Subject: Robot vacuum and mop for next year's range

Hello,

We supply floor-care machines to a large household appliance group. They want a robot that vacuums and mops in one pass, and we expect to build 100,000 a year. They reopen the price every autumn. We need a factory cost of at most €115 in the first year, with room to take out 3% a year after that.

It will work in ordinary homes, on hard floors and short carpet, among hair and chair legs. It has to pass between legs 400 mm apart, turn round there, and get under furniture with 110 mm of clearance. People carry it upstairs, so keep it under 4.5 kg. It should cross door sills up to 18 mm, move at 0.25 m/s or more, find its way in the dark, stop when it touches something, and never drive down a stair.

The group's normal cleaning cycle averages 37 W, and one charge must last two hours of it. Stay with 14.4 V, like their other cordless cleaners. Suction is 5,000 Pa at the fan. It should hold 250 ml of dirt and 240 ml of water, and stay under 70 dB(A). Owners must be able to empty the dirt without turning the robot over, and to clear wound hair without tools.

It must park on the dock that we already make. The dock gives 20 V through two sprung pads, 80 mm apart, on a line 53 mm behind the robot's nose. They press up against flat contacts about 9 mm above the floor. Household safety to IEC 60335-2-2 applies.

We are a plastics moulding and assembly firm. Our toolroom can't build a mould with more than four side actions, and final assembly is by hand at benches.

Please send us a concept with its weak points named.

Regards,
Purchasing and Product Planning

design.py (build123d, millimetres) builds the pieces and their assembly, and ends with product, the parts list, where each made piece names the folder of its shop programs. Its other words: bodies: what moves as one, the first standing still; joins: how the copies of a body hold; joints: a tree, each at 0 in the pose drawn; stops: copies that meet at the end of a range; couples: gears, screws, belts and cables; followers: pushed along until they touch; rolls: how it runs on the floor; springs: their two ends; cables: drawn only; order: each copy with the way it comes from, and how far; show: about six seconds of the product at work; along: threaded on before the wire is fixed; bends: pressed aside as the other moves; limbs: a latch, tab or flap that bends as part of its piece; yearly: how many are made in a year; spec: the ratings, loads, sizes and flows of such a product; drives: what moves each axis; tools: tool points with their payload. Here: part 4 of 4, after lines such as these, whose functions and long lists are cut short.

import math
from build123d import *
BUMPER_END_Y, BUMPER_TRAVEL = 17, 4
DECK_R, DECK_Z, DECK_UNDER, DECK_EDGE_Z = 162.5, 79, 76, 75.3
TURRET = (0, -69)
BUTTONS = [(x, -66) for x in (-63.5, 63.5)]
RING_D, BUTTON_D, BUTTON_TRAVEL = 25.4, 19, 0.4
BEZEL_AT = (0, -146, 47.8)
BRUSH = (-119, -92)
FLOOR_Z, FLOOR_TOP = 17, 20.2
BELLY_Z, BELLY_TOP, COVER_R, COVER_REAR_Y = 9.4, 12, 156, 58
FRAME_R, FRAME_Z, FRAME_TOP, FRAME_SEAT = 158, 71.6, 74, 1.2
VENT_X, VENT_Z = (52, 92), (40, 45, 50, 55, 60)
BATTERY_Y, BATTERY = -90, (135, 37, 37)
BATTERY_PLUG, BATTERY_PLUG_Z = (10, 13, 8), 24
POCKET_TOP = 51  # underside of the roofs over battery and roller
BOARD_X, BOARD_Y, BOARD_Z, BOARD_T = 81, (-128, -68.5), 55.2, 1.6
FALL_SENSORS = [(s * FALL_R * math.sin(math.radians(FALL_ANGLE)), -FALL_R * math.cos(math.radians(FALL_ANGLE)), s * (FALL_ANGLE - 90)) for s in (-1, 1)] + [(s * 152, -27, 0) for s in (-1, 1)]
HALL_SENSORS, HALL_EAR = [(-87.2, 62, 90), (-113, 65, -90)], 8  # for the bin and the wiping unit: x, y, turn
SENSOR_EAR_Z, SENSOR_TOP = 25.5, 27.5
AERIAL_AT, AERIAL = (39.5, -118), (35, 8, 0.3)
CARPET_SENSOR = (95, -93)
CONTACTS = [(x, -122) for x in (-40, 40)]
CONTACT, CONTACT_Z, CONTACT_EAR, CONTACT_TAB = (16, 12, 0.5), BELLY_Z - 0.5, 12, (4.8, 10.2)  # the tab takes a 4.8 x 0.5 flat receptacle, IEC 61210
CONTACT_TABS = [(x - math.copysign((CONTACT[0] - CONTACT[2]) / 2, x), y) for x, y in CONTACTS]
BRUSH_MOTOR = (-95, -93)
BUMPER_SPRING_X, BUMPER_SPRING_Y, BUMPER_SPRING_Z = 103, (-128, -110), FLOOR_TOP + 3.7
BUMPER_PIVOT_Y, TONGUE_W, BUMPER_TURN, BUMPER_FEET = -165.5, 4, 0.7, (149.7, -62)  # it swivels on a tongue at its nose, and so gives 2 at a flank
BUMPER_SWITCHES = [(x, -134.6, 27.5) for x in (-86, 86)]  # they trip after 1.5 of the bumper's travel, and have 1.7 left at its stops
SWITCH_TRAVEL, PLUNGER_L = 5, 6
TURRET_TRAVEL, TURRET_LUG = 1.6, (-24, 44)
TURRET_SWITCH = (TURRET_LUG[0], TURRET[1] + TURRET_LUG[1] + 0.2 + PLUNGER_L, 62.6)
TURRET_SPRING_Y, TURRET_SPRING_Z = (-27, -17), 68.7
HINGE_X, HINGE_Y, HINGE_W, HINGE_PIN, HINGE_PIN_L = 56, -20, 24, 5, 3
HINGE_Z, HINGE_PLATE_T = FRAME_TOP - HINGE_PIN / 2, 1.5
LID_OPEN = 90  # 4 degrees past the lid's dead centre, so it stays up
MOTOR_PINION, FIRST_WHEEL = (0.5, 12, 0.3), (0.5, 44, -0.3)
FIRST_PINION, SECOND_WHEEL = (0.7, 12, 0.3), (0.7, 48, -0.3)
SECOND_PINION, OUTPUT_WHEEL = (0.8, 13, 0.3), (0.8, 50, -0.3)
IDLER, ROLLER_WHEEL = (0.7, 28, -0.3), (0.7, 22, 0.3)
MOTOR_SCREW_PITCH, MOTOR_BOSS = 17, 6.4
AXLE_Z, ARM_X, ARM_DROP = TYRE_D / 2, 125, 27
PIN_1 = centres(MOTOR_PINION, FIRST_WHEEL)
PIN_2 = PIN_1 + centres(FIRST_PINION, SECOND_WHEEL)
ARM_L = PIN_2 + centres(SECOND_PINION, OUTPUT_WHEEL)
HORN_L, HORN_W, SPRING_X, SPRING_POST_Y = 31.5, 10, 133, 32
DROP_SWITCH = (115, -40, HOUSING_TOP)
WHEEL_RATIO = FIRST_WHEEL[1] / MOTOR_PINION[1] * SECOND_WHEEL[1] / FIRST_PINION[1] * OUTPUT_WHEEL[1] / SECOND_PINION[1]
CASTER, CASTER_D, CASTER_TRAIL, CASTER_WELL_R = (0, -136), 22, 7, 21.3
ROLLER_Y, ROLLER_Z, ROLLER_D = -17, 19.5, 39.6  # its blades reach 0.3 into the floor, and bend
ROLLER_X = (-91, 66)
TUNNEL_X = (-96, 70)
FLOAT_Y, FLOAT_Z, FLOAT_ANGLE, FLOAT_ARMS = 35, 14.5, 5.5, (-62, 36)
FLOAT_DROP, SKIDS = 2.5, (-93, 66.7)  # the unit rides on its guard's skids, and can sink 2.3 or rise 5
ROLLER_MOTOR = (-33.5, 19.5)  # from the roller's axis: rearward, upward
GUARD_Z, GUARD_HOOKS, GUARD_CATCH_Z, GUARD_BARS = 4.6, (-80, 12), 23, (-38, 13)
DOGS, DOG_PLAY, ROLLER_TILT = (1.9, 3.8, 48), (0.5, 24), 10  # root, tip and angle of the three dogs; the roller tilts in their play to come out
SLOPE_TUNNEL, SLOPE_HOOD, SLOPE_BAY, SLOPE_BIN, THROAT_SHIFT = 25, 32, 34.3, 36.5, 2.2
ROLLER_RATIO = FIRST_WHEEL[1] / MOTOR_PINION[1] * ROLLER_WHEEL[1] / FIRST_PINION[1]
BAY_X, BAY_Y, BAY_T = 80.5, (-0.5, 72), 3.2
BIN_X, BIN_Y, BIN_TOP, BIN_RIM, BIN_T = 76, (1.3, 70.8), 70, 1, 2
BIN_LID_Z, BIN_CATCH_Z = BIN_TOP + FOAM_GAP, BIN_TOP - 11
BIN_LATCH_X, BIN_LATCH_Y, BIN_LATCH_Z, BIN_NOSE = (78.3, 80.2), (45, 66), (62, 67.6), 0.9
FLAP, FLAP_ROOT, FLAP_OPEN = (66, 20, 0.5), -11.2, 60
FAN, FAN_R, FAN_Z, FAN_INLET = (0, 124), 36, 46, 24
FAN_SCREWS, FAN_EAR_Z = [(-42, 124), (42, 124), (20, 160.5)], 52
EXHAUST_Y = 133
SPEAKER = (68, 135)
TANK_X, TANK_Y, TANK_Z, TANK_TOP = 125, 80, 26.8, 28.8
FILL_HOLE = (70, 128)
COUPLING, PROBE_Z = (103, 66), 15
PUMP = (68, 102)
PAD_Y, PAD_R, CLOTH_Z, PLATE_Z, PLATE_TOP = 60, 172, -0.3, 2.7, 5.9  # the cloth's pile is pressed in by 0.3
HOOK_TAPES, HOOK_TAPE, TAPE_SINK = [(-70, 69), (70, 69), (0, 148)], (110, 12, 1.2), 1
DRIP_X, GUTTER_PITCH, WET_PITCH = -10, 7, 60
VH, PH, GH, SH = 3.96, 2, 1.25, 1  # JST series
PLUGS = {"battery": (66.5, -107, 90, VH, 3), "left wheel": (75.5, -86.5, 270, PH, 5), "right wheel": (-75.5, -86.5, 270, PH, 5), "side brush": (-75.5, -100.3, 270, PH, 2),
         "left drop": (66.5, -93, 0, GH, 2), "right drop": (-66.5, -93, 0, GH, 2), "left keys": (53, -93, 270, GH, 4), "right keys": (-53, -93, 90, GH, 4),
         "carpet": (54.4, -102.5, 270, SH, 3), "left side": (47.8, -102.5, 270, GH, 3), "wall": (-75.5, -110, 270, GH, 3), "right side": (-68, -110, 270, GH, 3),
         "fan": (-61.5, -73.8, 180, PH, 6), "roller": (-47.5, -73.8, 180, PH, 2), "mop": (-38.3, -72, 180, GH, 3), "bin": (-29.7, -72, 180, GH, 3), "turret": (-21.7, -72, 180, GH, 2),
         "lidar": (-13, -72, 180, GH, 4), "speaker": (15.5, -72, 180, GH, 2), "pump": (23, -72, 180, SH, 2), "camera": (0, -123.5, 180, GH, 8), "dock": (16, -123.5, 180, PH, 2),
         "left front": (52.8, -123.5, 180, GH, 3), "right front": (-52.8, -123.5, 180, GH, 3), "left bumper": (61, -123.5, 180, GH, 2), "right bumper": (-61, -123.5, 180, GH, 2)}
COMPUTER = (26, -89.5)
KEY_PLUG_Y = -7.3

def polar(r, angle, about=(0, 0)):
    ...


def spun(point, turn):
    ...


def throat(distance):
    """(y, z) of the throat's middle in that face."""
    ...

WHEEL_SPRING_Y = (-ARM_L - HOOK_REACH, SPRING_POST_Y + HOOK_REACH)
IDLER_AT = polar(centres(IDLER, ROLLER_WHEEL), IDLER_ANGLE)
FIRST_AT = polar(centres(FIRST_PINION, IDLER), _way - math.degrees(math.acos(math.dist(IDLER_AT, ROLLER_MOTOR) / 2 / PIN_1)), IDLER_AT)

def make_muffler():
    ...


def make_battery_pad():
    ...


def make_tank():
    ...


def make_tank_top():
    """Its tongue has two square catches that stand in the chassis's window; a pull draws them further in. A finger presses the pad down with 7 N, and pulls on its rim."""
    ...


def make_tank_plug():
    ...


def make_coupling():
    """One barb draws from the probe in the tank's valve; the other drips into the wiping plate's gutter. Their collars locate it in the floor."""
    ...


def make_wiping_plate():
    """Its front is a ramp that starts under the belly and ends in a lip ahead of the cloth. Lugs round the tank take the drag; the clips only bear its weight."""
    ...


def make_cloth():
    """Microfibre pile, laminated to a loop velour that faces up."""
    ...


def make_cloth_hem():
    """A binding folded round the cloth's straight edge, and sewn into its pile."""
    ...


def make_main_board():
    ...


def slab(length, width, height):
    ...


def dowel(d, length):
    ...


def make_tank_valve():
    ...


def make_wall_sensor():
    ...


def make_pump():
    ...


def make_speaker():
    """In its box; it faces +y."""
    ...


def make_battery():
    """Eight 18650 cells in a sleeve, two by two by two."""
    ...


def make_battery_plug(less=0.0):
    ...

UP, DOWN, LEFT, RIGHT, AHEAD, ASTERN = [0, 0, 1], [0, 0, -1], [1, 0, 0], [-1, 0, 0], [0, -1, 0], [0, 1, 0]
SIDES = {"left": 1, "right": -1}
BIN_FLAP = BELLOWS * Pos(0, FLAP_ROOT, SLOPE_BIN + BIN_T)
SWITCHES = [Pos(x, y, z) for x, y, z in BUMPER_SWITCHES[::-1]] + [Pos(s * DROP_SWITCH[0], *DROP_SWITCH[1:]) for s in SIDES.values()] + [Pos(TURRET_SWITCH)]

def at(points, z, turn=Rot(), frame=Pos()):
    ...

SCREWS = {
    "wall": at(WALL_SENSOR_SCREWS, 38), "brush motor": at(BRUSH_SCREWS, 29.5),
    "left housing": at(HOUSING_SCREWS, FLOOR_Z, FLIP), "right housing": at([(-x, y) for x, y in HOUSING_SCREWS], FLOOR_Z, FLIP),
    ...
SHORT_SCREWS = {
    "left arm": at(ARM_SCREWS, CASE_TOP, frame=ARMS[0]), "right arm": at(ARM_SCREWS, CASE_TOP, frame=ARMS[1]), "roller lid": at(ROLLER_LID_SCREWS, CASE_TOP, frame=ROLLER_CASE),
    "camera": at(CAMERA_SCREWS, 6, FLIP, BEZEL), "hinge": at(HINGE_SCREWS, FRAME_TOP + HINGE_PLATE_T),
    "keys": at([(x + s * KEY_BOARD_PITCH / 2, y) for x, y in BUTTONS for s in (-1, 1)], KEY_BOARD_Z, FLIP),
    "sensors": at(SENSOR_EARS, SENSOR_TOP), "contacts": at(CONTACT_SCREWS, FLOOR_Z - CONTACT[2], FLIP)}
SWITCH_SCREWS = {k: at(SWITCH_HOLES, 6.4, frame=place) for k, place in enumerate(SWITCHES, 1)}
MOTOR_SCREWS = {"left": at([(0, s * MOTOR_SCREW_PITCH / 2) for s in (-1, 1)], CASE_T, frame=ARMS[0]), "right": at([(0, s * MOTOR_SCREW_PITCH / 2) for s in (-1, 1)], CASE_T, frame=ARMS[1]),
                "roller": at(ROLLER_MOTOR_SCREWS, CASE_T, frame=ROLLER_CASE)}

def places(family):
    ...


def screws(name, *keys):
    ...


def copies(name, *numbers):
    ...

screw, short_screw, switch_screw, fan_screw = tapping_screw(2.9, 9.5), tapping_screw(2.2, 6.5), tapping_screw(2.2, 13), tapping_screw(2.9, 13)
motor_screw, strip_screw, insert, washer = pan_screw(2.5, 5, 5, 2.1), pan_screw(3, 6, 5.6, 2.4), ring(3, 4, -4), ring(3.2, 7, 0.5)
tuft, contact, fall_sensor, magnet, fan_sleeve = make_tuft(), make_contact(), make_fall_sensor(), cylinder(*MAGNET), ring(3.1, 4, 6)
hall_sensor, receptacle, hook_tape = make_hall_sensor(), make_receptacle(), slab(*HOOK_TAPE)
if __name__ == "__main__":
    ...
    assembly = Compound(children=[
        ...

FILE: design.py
        *[place * fan_screw for place in at(FAN_SCREWS, FAN_EAR_Z + 4.5)],  # Fan screw
        Pos(-66, EXHAUST_Y + 7.8, 50) * Rot(90, 0, 0) * make_muffler(),  # Muffler-1
        Pos() * make_tank(),  # Tank-1
        Pos() * make_tank_top(),  # Tank top-1
        Pos(*FILL_HOLE, TANK_TOP) * make_tank_plug(),  # Tank plug-1
        Pos(COUPLING[0], TANK_Y + 0.2, PROBE_Z) * Rot(-90, 0, 0) * make_tank_valve(),  # Tank valve-1
        Pos(COUPLING) * make_coupling(),  # Water coupling-1
        Pos(PUMP) * make_pump(),  # Pump-1
        Pos() * make_wiping_plate(),  # Wiping plate-1
        *[place * hook_tape for place in at(HOOK_TAPES, PLATE_Z + TAPE_SINK - HOOK_TAPE[2])],  # Hook tape
        Pos(0, 0, CLOTH_Z) * make_cloth(),  # Cloth-1
        Pos(0, 0, CLOTH_Z) * make_cloth_hem(),  # Cloth hem-1
        Pos(0, BATTERY_Y, BELLY_TOP) * make_battery(),  # Battery-1
        Pos(BATTERY[0] / 2 - 4, BATTERY_Y, BATTERY_PLUG_Z) * make_battery_plug(),  # Battery plug-1
        Pos(0, BATTERY_Y, POCKET_TOP - 3) * make_battery_pad(),  # Battery pad-1
        *[Pos(x, y, CONTACT_Z) * Rot(0, 0, 180 * (x < 0)) * contact for x, y in CONTACTS],  # Charging contact
        *[place * receptacle for place in at(CONTACT_TABS, 0)],  # Receptacle
        Pos(0, 0, BOARD_Z) * make_main_board(),  # Main board-1
        Pos(*AERIAL_AT, FRAME_Z - AERIAL[2]) * slab(*AERIAL),  # Aerial-1
        Pos(SPEAKER) * make_speaker(),  # Speaker-1
        *[spun((x, y), turn) * fall_sensor for x, y, turn in FALL_SENSORS],  # Fall sensor
        *[spun((x, y), turn) * hall_sensor for x, y, turn in HALL_SENSORS],  # Hall sensor
        Pos() * make_wall_sensor(),  # Wall sensor-1
        Pos(*CARPET_SENSOR, FLOOR_TOP) * dowel(18.5, 11),  # Carpet sensor-1
        *[place * screw for place in places(SCREWS)],  # Screw
        *[place * short_screw for place in places(SHORT_SCREWS)],  # Short screw
        *[place * switch_screw for place in places(SWITCH_SCREWS)],  # Switch screw
        *[place * motor_screw for place in places(MOTOR_SCREWS)],  # Motor screw
    ])


# ======== The product

def made(name, material, finish, **more):
    return {name: {"folder": name.lower().replace(" ", "_"), "material": material, "finish": finish, **more}}


def bought(name, what, **more):
    return {name: {"bought": what, **more}}


def tapped(pitch):
    return [{"male": False, "d": 2.5, "pitch": 0.45, "from": [0, s * pitch / 2, 0], "to": [0, s * pitch / 2, -4]} for s in (-1, 1)]


WHITE, GREY, BLACK, NATURAL = "#f4f4f4 plastic", "#c9cbcc plastic", "#1b1b1c plastic", "#efe9d8 plastic"
POM = "acetal (POM)"
# A wheel gets 17.5 mN m x 56.4 x 0.7 = 0.69 N m at the bridge's limit, down to 12 V; an 18 mm step asks 0.58
WHEEL_MOTOR = "DC motor RK-370, 14.4 V, 5,400 rpm at the rated 4 mN m, 22 mN m stall at 1.3 A, 17.5 mN m at the 1.03 A limit, with Hall encoder"
ROLLER_DRIVE = "DC motor RS-385, 14.4 V, 9,000 rpm, 10 mN m rated, 24 mN m at the 2 A limit"
BRUSH_DRIVE = "DC gear motor 14.4 V 2 W, 40:1, 200 rpm, square output with a snap knob"
FAN_UNIT = "brushless DC motor with suction fan, 14.4 V 45 W, 30,000 rpm, 5,000 Pa, with driver and two ball bearings"
LIDAR_UNIT = "360 degree lidar unit 5 V 2 W, with belt motor, bearing and rotary coupler"
MICROSWITCH, TACT_SWITCH = "detector switch 20 x 10 x 6.4, 30 V 0.1 A, 0.25 N, long plunger, trips at 0.8 of 5, with return spring", "tact switch 6 x 6 x 5, 2.5 N, with return dome"

pieces = {}
for entry in [
    *[made(name, "ABS", WHITE) for name in ("Chassis", "Bottom cover", "Upper frame", "Deck", "Lid", "Lid hinge", "Left wheel housing", "Right wheel housing", "Duct", "Wiping plate", "Tank", "Tank top", "Button")],
    *[made(name, "PC-ABS", WHITE) for name in ("Bumper", "Bumper strip", "Turret guard")],
    *[made(name, "ABS", GREY) for name in ("Roller housing", "Roller guard", "Bin lid", "Water coupling")],
    *[made(name, POM, GREY) for name in ("Left arm case", "Right arm case", "Arm lid", "Wheel hub", "Roller gear case", "Roller gear lid")],
    *[made(name, "ABS", BLACK) for name in ("Bezel", "Roller core", "Roller plug")],
    *[made(name, POM, NATURAL) for name in ("Wheel pinion", "Roller pinion", "Second gear", "Idler", "Bearing cap")],
    *[made(name, "PA6", NATURAL) for name in ("First gear", "Output gear", "Roller gear")],
    *[made(name, "TPU", "black rubber") for name in ("Tyre", "Roller sleeve", "Side brush")],
    *[made(name, "foam", "black foam") for name in ("Bin gasket", "Filter gasket", "Duct gasket", "Duct seal", "Fan gasket", "Muffler", "Battery pad")],
    made("Caster fork", "PA6", BLACK), made("Caster wheel", "PA6", BLACK), made("Button ring", "ABS", "#ffe500 plastic"), made("Bin", "ABS", "clear"),
    made("Front window", "PC", "#0a0a0c smoked clear"), made("Flank window", "PC", BLACK), made("Cap disc", "aluminium 5052-H32", "aluminium"),
    made("Hinge plate", "stainless steel 304", "stainless steel"), made("Charging contact", "brass C260", "nickel"), made("Caster stem", "cold-heading steel C10C", "zinc steel"),
    *[made(name, "stainless steel 304", "stainless steel") for name in ("Wheel spring", "Bumper spring", "Turret spring")],
    made("Bellows", "rubber EPDM", "black rubber"), made("Guard lip", "rubber EPDM", "black rubber"), made("Bin flap", "rubber EPDM", "black rubber"), made("Tank plug", "silicone", "grey rubber"),
    made("Cloth", "fabric", "#efe26a fabric"), made("Main board", "FR4", "green"), made("Key board", "FR4", "green"),
    bought("Screw", "TAPPING 2.9x9.5"), bought("Short screw", "TAPPING 2.2x6.5"), bought("Switch screw", "TAPPING 2.2x13"), bought("Fan screw", "TAPPING 2.9x13"),
    # The tapping screws lock in the threads that they form; the motor and strip screws carry a locking patch.
    bought("Motor screw", "ISO7045 M2.5x5"), bought("Strip screw", "ISO7045 M3x6"), bought("Insert", "INSERT M3x4"), bought("Fan washer", "ISO7089 M3"), bought("Caster washer", "NYLON M4"),
    bought("Gear pin", "ISO2338 2x16"), bought("Roller pin", "ISO2338 3x12"), bought("Magnet", "MAGNET 6x2"),
    bought("Caster axle", "steel axle 3 x 20, chamfered", material="steel", finish="zinc steel", grams=1.1),
    bought("Fan sleeve", "brass spacer sleeve 3.1 x 4 x 6", material="brass", finish="brass", grams=0.25),
    bought("Battery plug", "3-pole plug housing, 3.96 pitch, 10 A, keyed", material="PA6", finish=NATURAL, grams=1),
    bought("Roller bearing inner ring", "BEARING 683"), bought("Roller bearing outer ring", "BEARING 683"),
    bought("Bush", "sintered bronze bush 8 x 11 x 6, oiled", material="sintered bronze", finish="bronze", grams=1.8),
    bought("Deck socket", "rubber grommet 5 x 8 x 2.4", material="rubber", finish="black rubber", grams=0.3),
    bought("Fan mount", "rubber damping grommet 4 x 6 x 2", material="rubber", finish="black rubber", grams=0.3),
    bought("Tank valve", "silicone slit valve 3.6 x 5.6, self-closing", material="silicone", finish="grey rubber", grams=0.2),
    bought("Tuft", "nylon bristle bundle 3 x 35, fused at one end", material="PA6", finish=BLACK, grams=0.2, flexible=True),
    bought("Hook tape", "self-adhesive hook tape 12 x 110", material="fabric", finish="white fabric", grams=0.6),
    bought("Cloth hem", "polyester binding tape 14 x 304", material="fabric", finish="#e3dc1c fabric", grams=1.2),
    bought("Receptacle", "insulated flat receptacle 4.8 x 0.5, crimped on the dock's lead", material="brass", finish=NATURAL, grams=0.5),
    bought("Aerial", "self-adhesive 2.4 GHz foil aerial 35 x 8, with a 1.13 coaxial lead and U.FL plug", finish=BLACK, grams=0.5),
    bought("Hall sensor", "Hall switch 3.3 V, 3 mT, in a holder", finish=BLACK, grams=1),
    bought("Filter", "pleated EPA filter 124 x 34 x 9, in an ABS frame", material="ABS", finish="#9a9c9e plastic", grams=14),
    bought("Wheel motor", WHEEL_MOTOR, finish="zinc steel", grams=42, threads=tapped(MOTOR_SCREW_PITCH)), bought("Wheel motor rotor", WHEEL_MOTOR, finish="steel", grams=18),
    bought("Roller motor", ROLLER_DRIVE, finish="zinc steel", grams=58, threads=tapped(16)), bought("Roller motor rotor", ROLLER_DRIVE, finish="steel", grams=27),
    bought("Brush gearmotor", BRUSH_DRIVE, finish=GREY, grams=62), bought("Brush shaft", BRUSH_DRIVE, material=POM, finish=NATURAL, grams=3),
    bought("Fan", FAN_UNIT, finish=BLACK, grams=125), bought("Fan impeller", FAN_UNIT, finish=GREY, grams=40),
    bought("Lidar base", LIDAR_UNIT, finish=BLACK, grams=115), bought("Lidar head", LIDAR_UNIT, finish="#6c6d70 plastic", grams=60),
    bought("Microswitch", MICROSWITCH, finish=BLACK, grams=1.5), bought("Microswitch plunger", MICROSWITCH, finish="red plastic", grams=0.1),
    bought("Tact switch", TACT_SWITCH, finish=BLACK, grams=0.2), bought("Tact switch key", TACT_SWITCH, finish=BLACK, grams=0.05),
    bought("Camera unit", "camera module with recognition processor, two line lasers, lamp and dock receivers, 5 V 1.5 W", finish="#101012 plastic", grams=32),
    bought("Pump", "peristaltic pump 14.4 V 1 W, 3 ml/min", finish=GREY, grams=45), bought("Speaker", "boxed speaker 8 ohm 2 W", finish=BLACK, grams=24),
    bought("Battery", "lithium-ion battery pack 14.4 V 6.6 Ah, 4S2P 18650, with protection board and thermistor", finish="#2f62c4 plastic", grams=416),
    bought("Fall sensor", "infrared fall sensor 3.3 V", finish=BLACK, grams=4), bought("Wall sensor", "infrared wall sensor 3.3 V", finish=BLACK, grams=6),
    bought("Carpet sensor", "ultrasonic carpet sensor 5 V, 300 kHz, in a rubber sleeve", material="rubber", finish="black rubber", grams=7),
]:
    pieces.update(entry)


def put(what, way=None, travel=60, **more):
    return {"put": [what] if isinstance(what, str) else what, **({"from": way, "travel": travel} if way else {}), **more}


def group(name, *steps):
    return {"group": name, "steps": list(steps)}


def hinge_joint(name, on, point, axis, **more):
    return {"name": name, "type": "hinge", "on": on, "moves": name, "at": list(point), "axis": axis, **more}


def slide_joint(name, on, point, axis, travel, **more):
    return {"name": name, "type": "slide", "on": on, "moves": name, "at": list(point), "axis": axis, "range": [0, travel], **more}


def mesh(follows, drive, follower, driver, ratio):
    return {"follows": follows, "drive": drive, "ratio": -ratio, "between": [follower, driver]}


def roller_point(point):
    return TUNNEL_X[1] + 8, ROLLER_Y + point[0], ROLLER_Z + point[1]


bodies = {
    "frame": ["Chassis-1"],
    "lid": ["Lid-1", "Lid hinge-1", "Lid hinge-2", "Magnet-1"],
    "bin": ["Bin-1", "Bin lid-1", "Bin gasket-1", "Filter-1", "Filter gasket-1", "Magnet-3"], "bin flap": ["Bin flap-1"],
    "turret": ["Turret guard-1", "Cap disc-1"], "turret switch": ["Microswitch plunger-5"],
    "bumper": ["Bumper-1", "Bumper strip-1", "Flank window-1", *copies("Insert", *range(1, 7)), *copies("Strip screw", *range(1, 7))],
    "lidar": ["Lidar head-1"], "fan": ["Fan impeller-1"],
    "side brush": ["Brush shaft-1", "Side brush-1", *copies("Tuft", 1, 2, 3)],
    "caster swivel": ["Caster fork-1", "Caster axle-1", "Caster stem-1", "Caster washer-1"], "caster wheel": ["Caster wheel-1"],
    "roller float": ["Roller housing-1", "Roller gear case-1", "Roller gear lid-1", "Roller motor-1", "Gear pin-5", "Gear pin-6", "Bush-5", "Roller bearing outer ring-1", "Bearing cap-1", "Roller guard-1",
                     "Guard lip-1", *screws("Screw", "roller case"), *screws("Short screw", "roller lid"), *screws("Motor screw", "roller")],
    "roller": ["Roller gear-1", "Roller core-1", "Roller sleeve-1", "Roller plug-1", "Roller pin-1", "Roller bearing inner ring-1"],
    "roller idler": ["Idler-1"], "roller first gear": ["First gear-3"], "roller rotor": ["Roller motor rotor-1", "Roller pinion-1"]}

LATCHES_BENT = {f"{side} bin latch": 3.5 for side in SIDES}
joints = [
    hinge_joint("lid", "frame", (0, HINGE_Y, HINGE_Z), LEFT, range=[0, LID_OPEN], holds_by="hand"),
    # Its latches hold the bin when it is home. No finger presses them: their ramps bend them aside as it is pulled up or pushed in
    slide_joint("bin", "frame", (0, 36, BIN_TOP), UP, 60, comes_out=True, holds_by="hand", after={"lid": LID_OPEN, **LATCHES_BENT}),
    hinge_joint("bin flap", "bin", BIN_FLAP.position, LEFT, range=[0, FLAP_OPEN], flexes="Bin flap-1", holds_by="load"),
    # A blow ahead slides the bumper and trips both switches. One at a flank swivels it on the tongue at its nose, and trips the near switch only
    {"name": "bumper", "type": "turn-slide", "on": "frame", "moves": "bumper", "at": [0, BUMPER_PIVOT_Y, BUMPER_SPRING_Z], "axis": ASTERN, "about": UP,
     "range": {"slide": [0, BUMPER_TRAVEL], "turn": [-BUMPER_TURN, BUMPER_TURN]}, "after": {"bumper.slide": BUMPER_TRAVEL / 2}},
    slide_joint("turret", "frame", (*TURRET, TURRET_SPRING_Z), ASTERN, TURRET_TRAVEL),
    slide_joint("turret switch", "frame", Vector(TURRET_SWITCH) + (0, 0, 3), ASTERN, SWITCH_TRAVEL),
    hinge_joint("lidar", "frame", (*TURRET, 70), UP), hinge_joint("fan", "frame", (*FAN, FAN_Z + 18), UP), hinge_joint("side brush", "frame", (*BRUSH, 20), UP),
    hinge_joint("caster swivel", "frame", (*CASTER, 35), UP), hinge_joint("caster wheel", "caster swivel", (0, CASTER[1] + CASTER_TRAIL, CASTER_D / 2), LEFT),
    hinge_joint("roller float", "frame", (0, FLOAT_Y, FLOAT_Z), RIGHT, range=[-FLOAT_DROP, FLOAT_ANGLE], holds_by="load", lifted=True),
    *[hinge_joint(name, "roller float", roller_point(point), LEFT) for name, point in (("roller", (0, 0)), ("roller idler", IDLER_AT), ("roller first gear", FIRST_AT), ("roller rotor", ROLLER_MOTOR))]]

couples = [mesh("roller idler", "roller", "Idler-1", "Roller gear-1", ROLLER_WHEEL[1] / IDLER[1]),
           mesh("roller first gear", "roller idler", "First gear-3", "Idler-1", IDLER[1] / FIRST_PINION[1]),
           mesh("roller rotor", "roller first gear", "Roller pinion-1", "First gear-3", FIRST_WHEEL[1] / MOTOR_PINION[1])]

stops = [{"joint": "lid", "at": 0, "between": ["Lid-1", "Upper frame-1"]}, {"joint": "lid", "at": LID_OPEN, "between": ["Lid hinge-1", "Hinge plate-1"]},
         {"joint": "bin", "at": 0, "between": ["Bin-1", "Chassis-1"]},
         *[{"joint": "bumper.slide", "at": end, "between": ["Bumper strip-1", "Chassis-1"]} for end in (0, BUMPER_TRAVEL)],
         *[{"joint": "turret", "at": end, "between": ["Turret guard-1", "Upper frame-1"]} for end in (0, TURRET_TRAVEL)],
         {"joint": "roller float", "at": -FLOAT_DROP, "between": ["Roller housing-1", "Bottom cover-1"]}, {"joint": "roller float", "at": FLOAT_ANGLE, "between": ["Roller housing-1", "Chassis-1"]}]

joins = [
    *[[f"Deck socket-{k}", other, "press"] for k in range(1, 7) for other in ("Deck-1", "Upper frame-1")],
    *[[f"Insert-{k}", "Bumper-1", "press"] for k in range(1, 7)],  # knurled, and pressed in hot
    *[["Side brush-1", f"Tuft-{k}", "overmould"] for k in (1, 2, 3)], ["Aerial-1", "Upper frame-1", "glue"],
    *[[f"Magnet-{k}", seat, "glue"] for k, seat in enumerate(("Lid-1", "Upper frame-1", "Bin-1", "Wiping plate-1"), 1)],
    *[[f"Receptacle-{k}", f"Charging contact-{k}", "press"] for k in (1, 2)],
    ["Battery plug-1", "Battery-1", "press"],  # its contacts grip the pack's pins
    ["Bin flap-1", "Bin-1", "glue"], ["Bin gasket-1", "Bin lid-1", "glue"], ["Filter gasket-1", "Filter-1", "glue"], ["Duct seal-1", "Chassis-1", "glue"],
    *[[f"Fan mount-{k}", "Fan-1", "press"] for k in (1, 2, 3)], *[[f"Lid hinge-{k}", "Lid-1", "weld"] for k in (1, 2)],
    *[[f"Tact switch-{k}", f"Key board-{k}", "solder"] for k in (1, 2)],
    ["Flank window-1", "Bumper-1", "glue"], ["Front window-1", "Bezel-1", "glue"], ["Cap disc-1", "Turret guard-1", "glue"],
    ["Side brush-1", "Brush shaft-1", "snap"], ["Caster axle-1", "Caster fork-1", "snap"], ["Caster stem-1", "Caster fork-1", "press"], ["Carpet sensor-1", "Chassis-1", "press"],
    *[[name, "Roller gear case-1", "press"] for name in ("Gear pin-5", "Gear pin-6", "Bush-5")], ["Roller pinion-1", "Roller motor rotor-1", "press"],
    ["Roller sleeve-1", "Roller core-1", "overmould"], ["Roller plug-1", "Roller core-1", "weld"], ["Roller pin-1", "Roller plug-1", "press"],
    ["Roller bearing inner ring-1", "Roller pin-1", "press"], ["Roller bearing outer ring-1", "Bearing cap-1", "press"],
    ["Roller guard-1", "Roller housing-1", "snap"], ["Guard lip-1", "Roller guard-1", "glue"], ["Bellows-1", "Chassis-1", "glue"],
    ["Bin lid-1", "Bin-1", "snap"], ["Duct gasket-1", "Duct-1", "glue"], ["Fan gasket-1", "Duct-1", "glue"], ["Muffler-1", "Chassis-1", "glue"], ["Battery pad-1", "Chassis-1", "glue"],
    ["Tank top-1", "Tank-1", "weld"], ["Tank plug-1", "Tank top-1", "press"], ["Tank valve-1", "Tank-1", "press"], ["Tank top-1", "Chassis-1", "snap"],
    ["Wiping plate-1", "Tank top-1", "snap"], ["Cloth hem-1", "Cloth-1", "sew"], *[[f"Hook tape-{k}", "Wiping plate-1", "glue"] for k in (1, 2, 3)],
    *[["Cloth-1", f"Hook tape-{k}", "linked"] for k in (1, 2, 3)]]  # hooks in loops: the cloth peels off to be washed

drives = [{"joint": "roller", "by": ["Roller motor-1", "Roller motor rotor-1"], "rated": 0.055, "peak": 0.13, "speed": 9000 * 6 / ROLLER_RATIO},
          {"joint": "side brush", "by": ["Brush gearmotor-1", "Brush shaft-1"], "rated": 0.03, "peak": 0.08, "speed": 1200},
          {"joint": "lidar", "by": ["Lidar base-1", "Lidar head-1"], "rated": 0.005, "peak": 0.01, "speed": 1800},
          {"joint": "fan", "by": ["Fan-1", "Fan impeller-1"], "rated": 0.012, "peak": 0.015, "speed": 180000}]

# The rubber bellows is a soft spring between the floating housing and the bin bay.
springs = [{"copy": "Bellows-1", "from": ["roller float", [0, *throat(SLOPE_TUNNEL)]], "to": ["frame", [0, *throat(SLOPE_BAY + 1)]]},
           {"copy": "Turret spring-1", "from": ["turret", [0, TURRET_SPRING_Y[0], TURRET_SPRING_Z]], "to": ["frame", [0, TURRET_SPRING_Y[1], TURRET_SPRING_Z]]}]
followers, limbs, wheel_steps = [{"joint": "turret switch", "between": ["Microswitch plunger-5", "Turret guard-1"], "toward": -1}], [], []
for k, (side, s) in enumerate(SIDES.items(), 1):
    arm, wheel, second, first, rotor = (f"{side} {name}" for name in ("arm", "wheel", "second gear", "first gear", "rotor"))
    case, housing, lid = f"{side.title()} arm case-1", f"{side.title()} wheel housing-1", f"Arm lid-{k}"
    pins, (inner_bush, outer_bush) = copies("Gear pin", 2 * k - 1, 2 * k), copies("Bush", 2 * k - 1, 2 * k)
    out, inward, x = [s, 0, 0], [-s, 0, 0], s * ARM_X
    bodies.update({arm: [case, lid, f"Wheel motor-{k}", *pins, inner_bush, outer_bush, *screws("Short screw", arm), *screws("Motor screw", side)],
                   wheel: [f"Output gear-{k}", f"Wheel hub-{k}", f"Tyre-{k}", *screws("Screw", wheel)], second: [f"Second gear-{k}"], first: [f"First gear-{k}"],
                   rotor: [f"Wheel motor rotor-{k}", f"Wheel pinion-{k}"]})
    joints += [hinge_joint(arm, "frame", (x, -ARM_L, AXLE_Z), RIGHT, range=[0, ARM_DROP], lifted=True),
               *[hinge_joint(name, arm, (x, along - ARM_L, AXLE_Z), LEFT) for name, along in ((wheel, ARM_L), (second, PIN_2), (first, PIN_1), (rotor, 0))]]
    couples += [mesh(second, wheel, f"Second gear-{k}", f"Output gear-{k}", OUTPUT_WHEEL[1] / SECOND_PINION[1]),
                mesh(first, second, f"First gear-{k}", f"Second gear-{k}", SECOND_WHEEL[1] / FIRST_PINION[1]),
                mesh(rotor, first, f"Wheel pinion-{k}", f"First gear-{k}", FIRST_WHEEL[1] / MOTOR_PINION[1])]
    stops += [{"joint": arm, "at": 0, "between": [lid, housing]}, {"joint": arm, "at": ARM_DROP, "between": [case, housing]}]
    joins += [*[[name, case, "press"] for name in (*pins, inner_bush)], [outer_bush, lid, "press"], [f"Wheel pinion-{k}", f"Wheel motor rotor-{k}", "press"], [f"Tyre-{k}", f"Wheel hub-{k}", "overmould"]]
    drives.append({"joint": wheel, "by": [f"Wheel motor-{k}", f"Wheel motor rotor-{k}"], "rated": 0.16, "peak": 0.69, "speed": 4500 * 6 / WHEEL_RATIO})
    springs += [{"copy": f"Wheel spring-{k}", "from": [arm, [s * SPRING_X, WHEEL_SPRING_Y[0], AXLE_Z + HORN_L]], "to": ["frame", [s * SPRING_X, WHEEL_SPRING_Y[1], AXLE_Z + HORN_L]]},
                {"copy": f"Bumper spring-{k}", "from": ["bumper", [s * BUMPER_SPRING_X, BUMPER_SPRING_Y[0], BUMPER_SPRING_Z]], "to": ["frame", [s * BUMPER_SPRING_X, BUMPER_SPRING_Y[1], BUMPER_SPRING_Z]]}]
    for n, name, striker in ((k, f"{side} bumper switch", "Bumper-1"), (k + 2, f"{side} drop switch", case)):
        bodies[name] = [f"Microswitch plunger-{n}"]
        joints.append(slide_joint(name, "frame", SWITCHES[n - 1].position + Vector(0, 0, 3), ASTERN, SWITCH_TRAVEL))
        followers.append({"joint": name, "between": [f"Microswitch plunger-{n}", striker], "toward": -1})
    latch, (x0, x1) = f"{side} bin latch", sorted((s * (BIN_LATCH_X[0] - 0.5), s * (BAY_X + 2)))
    limbs.append({"name": latch, "of": "Bin lid-1", "box": [[x0, BIN_LATCH_Y[0] + 1, BIN_LATCH_Z[0] - 1], [x1, BIN_LATCH_Y[1] + 1, BIN_LID_Z + 3]],
                  "at": [s * sum(BIN_LATCH_X) / 2, BIN_LATCH_Y[0], BIN_LID_Z], "axis": [0, 0, s], "range": [0, LATCHES_BENT[latch]]})
    key, n = f"{side} button", 3 - k
    bodies[key] = [f"Button-{n}", f"Tact switch key-{n}"]
    joints.append(slide_joint(key, "frame", (*BUTTONS[n - 1], DECK_Z), DOWN, BUTTON_TRAVEL, holds_by=[f"Tact switch-{n}", f"Tact switch key-{n}"]))
    stops += [{"joint": key, "at": 0, "between": [f"Button-{n}", f"Button ring-{n}"]}, {"joint": key, "at": BUTTON_TRAVEL, "between": [f"Tact switch key-{n}", f"Tact switch-{n}"]}]
    wheel_steps += [
        group(f"{side} arm lid", put(lid), put(outer_bush, inward, 10)),
        group(wheel, put(f"Wheel hub-{k}"), put(f"Tyre-{k}", in_place="poured")),  # injected round the hub
        group(arm, put(case), put(inner_bush, out, 25), put(pins, out, 20), put([f"Wheel motor-{k}", f"Wheel motor rotor-{k}"], inward, 40), put(screws("Motor screw", side), out, 20),
              put(f"Wheel pinion-{k}", out, 15), put(f"First gear-{k}", out, 20), put(f"Output gear-{k}", out, 35), put(f"Second gear-{k}", out, 20), put(f"@{side} arm lid", out, 12),
              put(screws("Short screw", arm), out, 12), put(f"@{wheel}", inward, 25), put(screws("Screw", wheel), inward, 15)),
        put(f"@{arm}", UP, 80),
        group(f"{side} housing", put(housing), put([f"Microswitch-{k + 2}", f"Microswitch plunger-{k + 2}"], UP, 20), put(screws("Switch screw", k + 2), UP, 20)),
        put(f"@{side} housing", UP), put(screws("Screw", f"{side} housing"), DOWN, 20), put(f"Wheel spring-{k}", UP, 20)]

order = [
    put("Chassis-1"), put([*copies("Fall sensor", 1, 2, 3, 4), *copies("Hall sensor", 1, 2), "Carpet sensor-1"], UP), put(screws("Short screw", "sensors"), UP),
    put("Wall sensor-1", UP), put(screws("Screw", "wall"), UP),
    *[put([f"Microswitch-{k}", f"Microswitch plunger-{k}"], UP) for k in (1, 2, 5)], put(screws("Switch screw", 1, 2, 5), UP),
    put(["Brush gearmotor-1", "Brush shaft-1"], UP), put(screws("Screw", "brush motor"), UP),
    group("caster wheel", put("Caster wheel-1"), put("Caster axle-1", LEFT, 25)), group("caster", put("Caster fork-1"), put("@caster wheel", DOWN, 25), put("Caster washer-1", UP, 5)),
    put("@caster", DOWN, 30), put("Caster stem-1", UP, 40),
    *wheel_steps,
    put("Bellows-1", path=[[0, 9, 9], [0, 0, 50]]),
    group("roller motor", put(["Roller motor-1", "Roller motor rotor-1"]), put("Roller pinion-1", LEFT, 10)),
    group("roller case", put("Roller gear case-1"), put(["Gear pin-5", "Gear pin-6", "Bush-5"], LEFT, 25), put("@roller motor", RIGHT, 20), put(screws("Motor screw", "roller"), LEFT, 20)),
    group("roller unit", put("Roller housing-1"), put("@roller case", LEFT, 60), put(screws("Screw", "roller case"), LEFT, 30), put("First gear-3", LEFT, 20),
          put("Roller gear-1", LEFT, 35), put("Idler-1", LEFT, 20), put("Roller gear lid-1", LEFT, 10), put(screws("Short screw", "roller lid"), LEFT, 12)),
    # The chassis lies upside down: the roller unit rests in its forks and the pack in its pocket until the cover is on. The pack is plugged in outside, on the slack of its lead
    put(copies("Charging contact", 1, 2), DOWN, 25), put(screws("Short screw", "contacts"), DOWN, 20), put("@roller unit", DOWN), put("Battery pad-1", DOWN),
    group("battery", put("Battery-1"), put("Battery plug-1", LEFT, 10)), put("@battery", DOWN), put("Bottom cover-1", DOWN, 30), put(screws("Screw", "cover"), DOWN, 20),
    group("roller", put("Roller core-1"), put("Roller sleeve-1", in_place="poured"),  # injected round the core
          put("Roller plug-1", RIGHT, 15), put("Roller pin-1", RIGHT, 15), put(["Roller bearing inner ring-1", "Roller bearing outer ring-1"], RIGHT, 8), put("Bearing cap-1", RIGHT, 8)),
    put("@roller", turn={"at": [ROLLER_X[1] - 5.5, ROLLER_Y, ROLLER_Z], "axis": AHEAD, "angle": ROLLER_TILT},
        path=[[-9 * math.cos(math.radians(ROLLER_TILT)), 0, -9 * math.sin(math.radians(ROLLER_TILT))], [0, 0, -60]]),
    group("guard", put("Roller guard-1"), put("Guard lip-1", DOWN, 10)), put("@guard", DOWN, 30),
    put("Water coupling-1", DOWN, 30), put(screws("Screw", "coupling"), DOWN, 20),
    put("Duct seal-1", UP), group("duct", put("Duct-1"), put("Duct gasket-1", AHEAD, 10), put("Fan gasket-1", UP, 30)), put("@duct", UP), put(screws("Screw", "duct"), DOWN, 30),
    group("fan", put(["Fan-1", "Fan impeller-1"]), put(copies("Fan mount", 1, 2, 3), UP, 20), put(copies("Fan sleeve", 1, 2, 3), UP, 20)), put("@fan", UP), put(copies("Fan washer", 1, 2, 3), UP), put(copies("Fan screw", 1, 2, 3), UP),
    put(["Muffler-1", "Pump-1", "Speaker-1"], UP), put(screws("Screw", "pump", "speaker"), UP),
    group("bezel", put("Bezel-1"), put("Front window-1", AHEAD, 10), put("Camera unit-1", ASTERN, 30), put(screws("Short screw", "camera"), ASTERN, 25)),
    put("@bezel", UP), put(screws("Screw", "bezel"), UP), put(copies("Receptacle", 1, 2), UP), put("Main board-1", UP), put(screws("Screw", "board"), UP),
    *[group(f"key board {k}", put(f"Key board-{k}"), put([f"Tact switch-{k}", f"Tact switch key-{k}"], UP, 10)) for k in (1, 2)],
    group("turret", put("Turret guard-1"), put("Cap disc-1", UP, 5)),
    group("upper shell", put("Upper frame-1"), put(copies("Deck socket", *range(1, 7)), UP, 10), put("Magnet-2", UP, 10), put("Aerial-1", DOWN, 10), put("@turret", DOWN, 40),
          put("Turret spring-1", DOWN, 15), put(["Lidar base-1", "Lidar head-1"], DOWN, 50),
          put(screws("Screw", "lidar"), DOWN, 20), put("@key board 1", DOWN, 20), put("@key board 2", DOWN, 20), put(screws("Short screw", "keys"), DOWN, 15)),
    put("@upper shell", UP, 80), put(screws("Screw", "frame"), UP, 30),
    group("filter", put("Filter-1"), put("Filter gasket-1", ASTERN, 10)), group("bin lid", put("Bin lid-1"), put("Bin gasket-1", DOWN, 25)),
    group("bin", put("Bin-1"), put("Magnet-3", UP), put("Bin flap-1", path=[[0, 8, 8], [0, 0, 40]]), put("@filter", UP), put("@bin lid", UP, 20)), put("@bin", UP, 70),
    group("lid", put("Lid-1"), put(copies("Lid hinge", 1, 2), DOWN, 20), put("Magnet-1", DOWN, 10)), put("@lid", UP, 45), put(copies("Hinge plate", 1, 2), path=[[0, -1.8, 0], [0, 0, 30]]), put(screws("Short screw", "hinge"), UP, 30),
    put(copies("Button", 1, 2), UP, 30), put(copies("Button ring", 1, 2), UP, 30), put("Deck-1", UP, 35),
    put(copies("Bumper spring", 1, 2), AHEAD, 45),
    group("bumper", put("Bumper-1"), put(copies("Insert", *range(1, 7)), DOWN, 15), put("Flank window-1", LEFT, 20)), put("@bumper", AHEAD, 200),
    put("Bumper strip-1", DOWN, 30), put(copies("Strip screw", *range(1, 7)), DOWN, 25),
    group("side brush", put(copies("Tuft", 1, 2, 3)), put("Side brush-1", in_place="poured")),  # injected round the tufts
    put("@side brush", DOWN, 20),
    group("cloth", put("Cloth-1"), put("Cloth hem-1", AHEAD, 15)),
    group("wiping unit", put("Wiping plate-1"), put("Magnet-4", UP, 10), put(copies("Hook tape", 1, 2, 3), DOWN, 10), put("@cloth", DOWN, 10)),
    group("tank", put("Tank-1"), put("Tank valve-1", AHEAD, 10), put("Tank top-1", UP, 10), put("Tank plug-1", UP, 10), put("@wiping unit", DOWN, 35)), put("@tank", ASTERN, 125)]


def leads(d, colours, *corners, plug=None, poles=(), on="frame"):
    """A bundle of cores round its corners, each rounded to 3.3 diameters. Its cores spread to their poles in a plug on the main board, which they enter
    from above, or from behind on the board's rear edge. If it starts on a moving body, it hangs free up to its first corner's end."""
    colours, points = colours.split(), [Vector(corner) for corner in corners]
    if plug:
        x, y, turn, pitch, count = PLUGS[plug]
        pole = lambda n: Vector(polar(pitch * (n - (count + 1) / 2), turn, (x, y)))
        middle, last = pole(sum(poles) / len(poles)), points[-1]
        points += [Vector(middle.X, last.Y, PLUG_Z), middle + (0, 0, PLUG_Z)] if y > BOARD_Y[1] - 6 else [middle + (0, 0, last.Z), middle + (0, 0, BOARD_Z + BOARD_T)]
    ways = [(b - a).normalized() for a, b in zip(points, points[1:])]
    ring = d / 2 / math.sin(math.pi / len(colours)) if colours[1:] else 0
    side = ways[0].cross(ways[1]).normalized()
    stations = [(on, points[0], ways[0], side)]
    for point, a, b in zip(points[1:], ways, ways[1:]):
        back = (3.3 * d + ring) * math.tan(math.radians(a.get_angle(b)) / 2)
        stations.append(("frame", point - a * back, a, side))
        side = side.rotate(Axis((0, 0, 0), a.cross(b)), a.get_angle(b))
        stations.append(("frame", point + b * back, b, side))
    stations.append(("frame", points[-1], ways[-1], side))
    if on != "frame":
        del stations[1]
    cores = []
    for k, colour in enumerate(colours):
        path = [point + side.rotate(Axis((0, 0, 0), way), 360 * k / len(colours)) * ring for _, point, way, side in stations]
        if plug:
            spread = pole(poles[k]) - middle
            path[-3:] = path[-3] + spread * 0.4, path[-2] + spread * 0.4, points[-1] + spread
        through = [[body, [round(v, 2) for v in point], [round(v, 3) for v in way]] for point, (body, _, way, _) in zip(path, stations)]
        cores.append({"d": d, "finish": colour if colour == "clear" else f"{colour} rubber", "through": through})
    return cores


# Rails
#   DOCK  20 V, 1.4 A, from the charging contacts: the charger, and through a diode the 3.3 V converter, so the dock wakes a flat robot
#   CELL  the pack behind an 8 A fuse. A BQ24650 charges it by itself: 1.48 A by its shunt, 16.76 V, with precharge, cut-off and the pack's thermistor
#   VBAT  14.4 V (12 to 16.8), 2.6 A mean and 7.3 A peak, from CELL through the main switch, an SUD50P04: motors, fan and pump.
#         The power key closes the switch and the controller holds it; switched off, the robot takes 40 uA
#   +5V   1.2 A, from VBAT by a TPS5430 converter that the controller stops in standby: lidar, camera unit, amplifier, carpet sensor
#   +3V3  1 A, from VBAT or DOCK by an AP63203 converter: controller, computer with radio, inertial sensor, encoders, infrared and Hall sensors, key lamps
# Unit                        driver or input                                   plug and cable; each unit has its own, one core to a pole
#   wheel motors, 1.03 A      a DRV8871 bridge each, which also brakes them     left and right wheel, PH 5: 2 motor, 3 encoder
#   wheel encoders            timer inputs                                      the same cables
#   drop switches             inputs; an open one stops both wheels             left and right drop, GH 2
#   roller motor, 2 A         CSD17307 low side, shunt and freewheel diode      roller, PH 2
#   side brush motor, 0.4 A   AO3400A low side, with shunt and freewheel diode  side brush, PH 2
#   fan, 3.1 A                its own driver; PWM output, tacho input           fan, PH 6: two poles each for supply and return
#   pump, 0.1 A; speaker      AO3400A with freewheel diode; PAM8302 amplifier   pump, SH 2, so that no other lead fits its 14.4 V; speaker, GH 2
#   lidar and its motor       the computer's serial input; PWM output           lidar, GH 4
#   camera, lasers, dock eyes the computer's USB; serial lines                  camera, GH 8
#   bumper, turret switches   inputs                                            left and right bumper, turret, GH 2
#   fall sensors              analogue inputs                                   left and right front, left and right side, GH 3
#   carpet and wall sensors   analogue inputs                                   carpet, SH 3, so that no other lead fits its 5 V; wall, GH 3
#   Hall sensors              inputs: no fan without bin, no pump without mop   bin and mop, GH 3
#   keys                      inputs; either stops all drives; left is power    left and right keys, GH 4 to SH 4
#   aerial                    the computer's radio                              its U.FL socket, 1.13 coaxial
PLUG_Z, HIGH_Z, LOW_Z, UNDER_Z = BOARD_Z + BOARD_T + 2.4, 69.3, 66.6, 55.6

BATTERY_PIN_X, BATTERY_PIN_Y = PLUGS["battery"][:2]
POWER, SWITCHED, SENSOR, DATA = "red black", "blue black", "red black white", "red black white yellow"
bundles = [
    # The pack's lead has a loop that lets the pack come right out of its pocket
    *[leads(d, colour, (BATTERY[0] / 2 + 6, y, BATTERY_PLUG_Z), (80.5, y, BATTERY_PLUG_Z), (80.5, y, 40), (120, y, 40), (120, y, 55), (96, pin, 61), (BATTERY_PIN_X + 8, pin, 61))
      for d, colour, y, pin in zip((2, 1.2, 2), ("red", "yellow", "black"), (BATTERY_Y + VH * k for k in (-1, 0, 1)), (BATTERY_PIN_Y + VH * k for k in (0, 1, 2)))],
    *[leads(1.4, colour, (x, y, FLOOR_TOP + 15), (x, y, 47), (riser, -135, 47), (riser, -135, LOW_Z), plug="dock", poles=[n])
      for (x, y), riser, colour, n in zip(CONTACT_TABS, (15, 17), ("black", "red"), (2, 1))],
    leads(1.13, "grey", (COMPUTER[0] + 14, -84, 60.2), (14, -84, 60.2), (14, AERIAL_AT[1], 60.2), (14, AERIAL_AT[1], FRAME_Z - 0.9), (AERIAL_AT[0] - 14, AERIAL_AT[1], FRAME_Z - 0.9)),
    leads(0.7, "grey " * 8, (0, BEZEL_AT[1] - 3, 52), (0, -136.5, 52), (0, -136.5, LOW_Z), plug="camera", poles=range(1, 9)),
    leads(1.4, POWER, (30, -55, 45), (5, -61, 43), (-20, -56, 44), (PLUGS["roller"][0], -56, 44), plug="roller", poles=(2, 1), on="roller float"),
    leads(1.1, POWER, (*BRUSH_MOTOR, 57), (*BRUSH_MOTOR, HIGH_Z), plug="side brush", poles=(2, 1)),
    leads(1.1, "white yellow red red black black", (-18, FAN[1], 66.5), (-30, FAN[1], 66.5), (-85.8, 96, 66.5), (-85.8, 70, 66.5), (-85.8, 45, PLUG_Z), (-85.8, -55, PLUG_Z), plug="fan", poles=range(1, 7)),
    leads(0.8, DATA, (-4, TURRET[1] + 35.5, PLUG_Z), *[(x, y, PLUG_Z) for x, y in ((-4, -38), (10, -38), (10, -45), (-14, -45), (-14, -52), (10, -52), (10, -59))],
          plug="lidar", poles=range(1, 5)),  # with slack to lift the upper shell
    leads(0.8, SWITCHED, (TURRET_SWITCH[0] - 4, TURRET_SWITCH[1] + 3, TURRET_SWITCH[2]), (TURRET_SWITCH[0] - 4, TURRET_SWITCH[1] + 3, PLUG_Z), (TURRET_SWITCH[0] - 4, -41, PLUG_Z), plug="turret", poles=(1, 2)),
    leads(0.8, POWER, (73.5, 96.5, PLUG_Z), (86, 84, PLUG_Z), (86, -7.6, PLUG_Z), plug="pump", poles=(1, 2)),
    leads(0.9, "white black", (85, 133, 57), (91, 133, 57), (91, 95, 57), (86, 80, 57), (86, -5.6, 57), (42, -5.6, 57), (30, -5.6, PLUG_Z), plug="speaker", poles=(1, 2)),
    leads(0.8, SENSOR, (89, -96.6, FLOOR_TOP + 11), (89, -96.6, HIGH_Z), plug="carpet", poles=(1, 2, 3)),
    leads(0.8, SENSOR, (-153.2, -14, 49), (-153.2, -14, LOW_Z), (-138.6, -26, LOW_Z), (-138.6, -62, HIGH_Z), (-102, -106, LOW_Z), plug="wall", poles=(1, 2, 3)),
    leads(0.8, SENSOR, (*HALL_SENSORS[0][:2], SENSOR_TOP), (*HALL_SENSORS[0][:2], UNDER_Z), (-98, HALL_SENSORS[0][1], UNDER_Z), (-98, -44.5, UNDER_Z), (-50, -44.5, UNDER_Z), plug="bin", poles=(1, 2, 3)),
    leads(0.8, SENSOR, (*HALL_SENSORS[1][:2], SENSOR_TOP), (*HALL_SENSORS[1][:2], UNDER_Z), (-100.3, HALL_SENSORS[1][1], UNDER_Z), (-100.3, -47, UNDER_Z), (-55, -47, UNDER_Z), plug="mop", poles=(1, 2, 3)),
    # Silicone tubes 3 x 4, from the coupling to the pump and back; each is pushed 6 mm over its barb
    *[leads(4, "clear", (PUMP[0] + 12.5, PUMP[1] + dy, 52), (PUMP[0] + 12.5, PUMP[1] + dy, 66), (COUPLING[0] + dx, COUPLING[1], 66), (COUPLING[0] + dx, COUPLING[1], 26)) for dx, dy in ((0, 5), (DRIP_X, -5))]]
for side, s in SIDES.items():
    (switch_x, switch_y, switch_z), wheel_y, side_y = BUMPER_SWITCHES[1], PLUGS[f"{side} wheel"][1], -109 + 2 * s
    bundles += [
        leads(1, "orange brown red black white", (s * 91.5, -ARM_L, AXLE_Z + 11), (s * 91.5, -ARM_L, HIGH_Z), (s * 91.5, wheel_y + 1, HIGH_Z), plug=f"{side} wheel", poles=range(1, 6), on=f"{side} arm"),
        leads(0.8, SWITCHED, (s * (DROP_SWITCH[0] - 9.9), -37, 65), (s * 99, -37, 65), (s * 99, -52, 65), (s * 95, -66, HIGH_Z), (s * 95, wheel_y - 6.5, HIGH_Z), plug=f"{side} drop", poles=(1, 2)),
        leads(0.8, SWITCHED, (s * switch_x, switch_y + 10.2, switch_z + 3), (s * switch_x, -118.5, switch_z + 3), (s * switch_x, -118.5, LOW_Z), plug=f"{side} bumper", poles=(1, 2)),
        leads(0.8, SENSOR, (s * 38, -145.3, 24), (s * 44, -134, 24), (s * 44, -134, 64), plug=f"{side} front", poles=(1, 2, 3)),
        leads(0.8, SENSOR, (s * 149.3, -33, SENSOR_TOP), (s * 149.3, -33, LOW_Z), (s * 140.6, -47, LOW_Z), (s * 140.6, -62.6, LOW_Z), (s * 103, side_y, LOW_Z), (s * 90, side_y, HIGH_Z),
              *[(56, side_y, HIGH_Z)] * (s > 0), plug=f"{side} side", poles=(1, 2, 3)),
        leads(0.8, "red white yellow black", (s * BUTTONS[1][0], BUTTONS[1][1] + KEY_PLUG_Y, HIGH_Z), (s * BUTTONS[1][0], -82, HIGH_Z),
              (s * 44.8, -82, HIGH_Z), (s * 44.8, -44, HIGH_Z), (s * 56, -44, 64), (s * 56, -80, 64), plug=f"{side} keys", poles=range(1, 5))]  # with slack to lift the upper shell
cables = [core for bundle in bundles for core in bundle]

product = {
    "name": "Robot vacuum and mop", "yearly": 100000, "pieces": pieces, "bodies": bodies, "joins": joins, "joints": joints, "stops": stops, "couples": couples,
    "bends": [["Tuft-3", "Roller guard-1"]],  # the sinking guard presses the bristles' tips aside
    "followers": followers, "limbs": limbs, "springs": springs, "drives": drives, "cables": cables, "order": order,
    "rolls": {"along": AHEAD, "wheels": [["left wheel", "Tyre-1"], ["right wheel", "Tyre-2"], ["caster wheel", "Caster wheel-1"]]},
    "tools": [{"on": "Bin-1", "at": [0, 40, 40], "payload_kg": 0.1}, {"on": "Tank-1", "at": [0, 118, 19], "payload_kg": 0.24}],
    "show": [{"move": {"left button": BUTTON_TRAVEL}, "seconds": 0.3},
             {"move": {"left button": 0, "roll": 300, "side brush": 1080, "roller": 1440, "lidar": 1080, "fan": 2160, "bin flap": FLAP_OPEN}, "seconds": 2.5, "steady": True},
             {"move": {"bumper.slide": BUMPER_TRAVEL, "turret": TURRET_TRAVEL, "roller float": FLOAT_ANGLE, "side brush": 1260, "lidar": 1260}, "seconds": 0.4, "steady": True},
             {"move": {"bumper.slide": BUMPER_TRAVEL / 2, "bumper.turn": BUMPER_TURN, "turret": 0, "side brush": 1350, "lidar": 1350}, "seconds": 0.2, "steady": True},
             {"move": {"bumper.slide": 0, "bumper.turn": 0, "roller float": 0, "roll": 200, "side brush": 1800, "roller": 2160, "lidar": 1800, "fan": 3240}, "seconds": 1.2, "steady": True},
             {"move": {"lid": LID_OPEN, "bin flap": 0}, "seconds": 1}, {"move": LATCHES_BENT, "seconds": 0.1}, {"move": {"bin": 60}, "seconds": 0.8}],
    "spec": {"size": [350, 350, 97], "grams": 3900, "volts": 14.4, "watts": 37, "run_hours": 2,
             "flows": [{"of": "air", "bar": 0.05, "in": [-10, ROLLER_Y + 14, GUARD_Z + 1], "out": [-VENT_X[0] - 8, 162.5, VENT_Z[2]], "open": {"bin flap": FLAP_OPEN}, "bore": 2},  # the narrowest ways are the pleats and vent slots
                       {"of": "water", "bar": 0.1, "in": [20, 118, 19], "out": [COUPLING[0], COUPLING[1], 25], "bore": 1}]}}
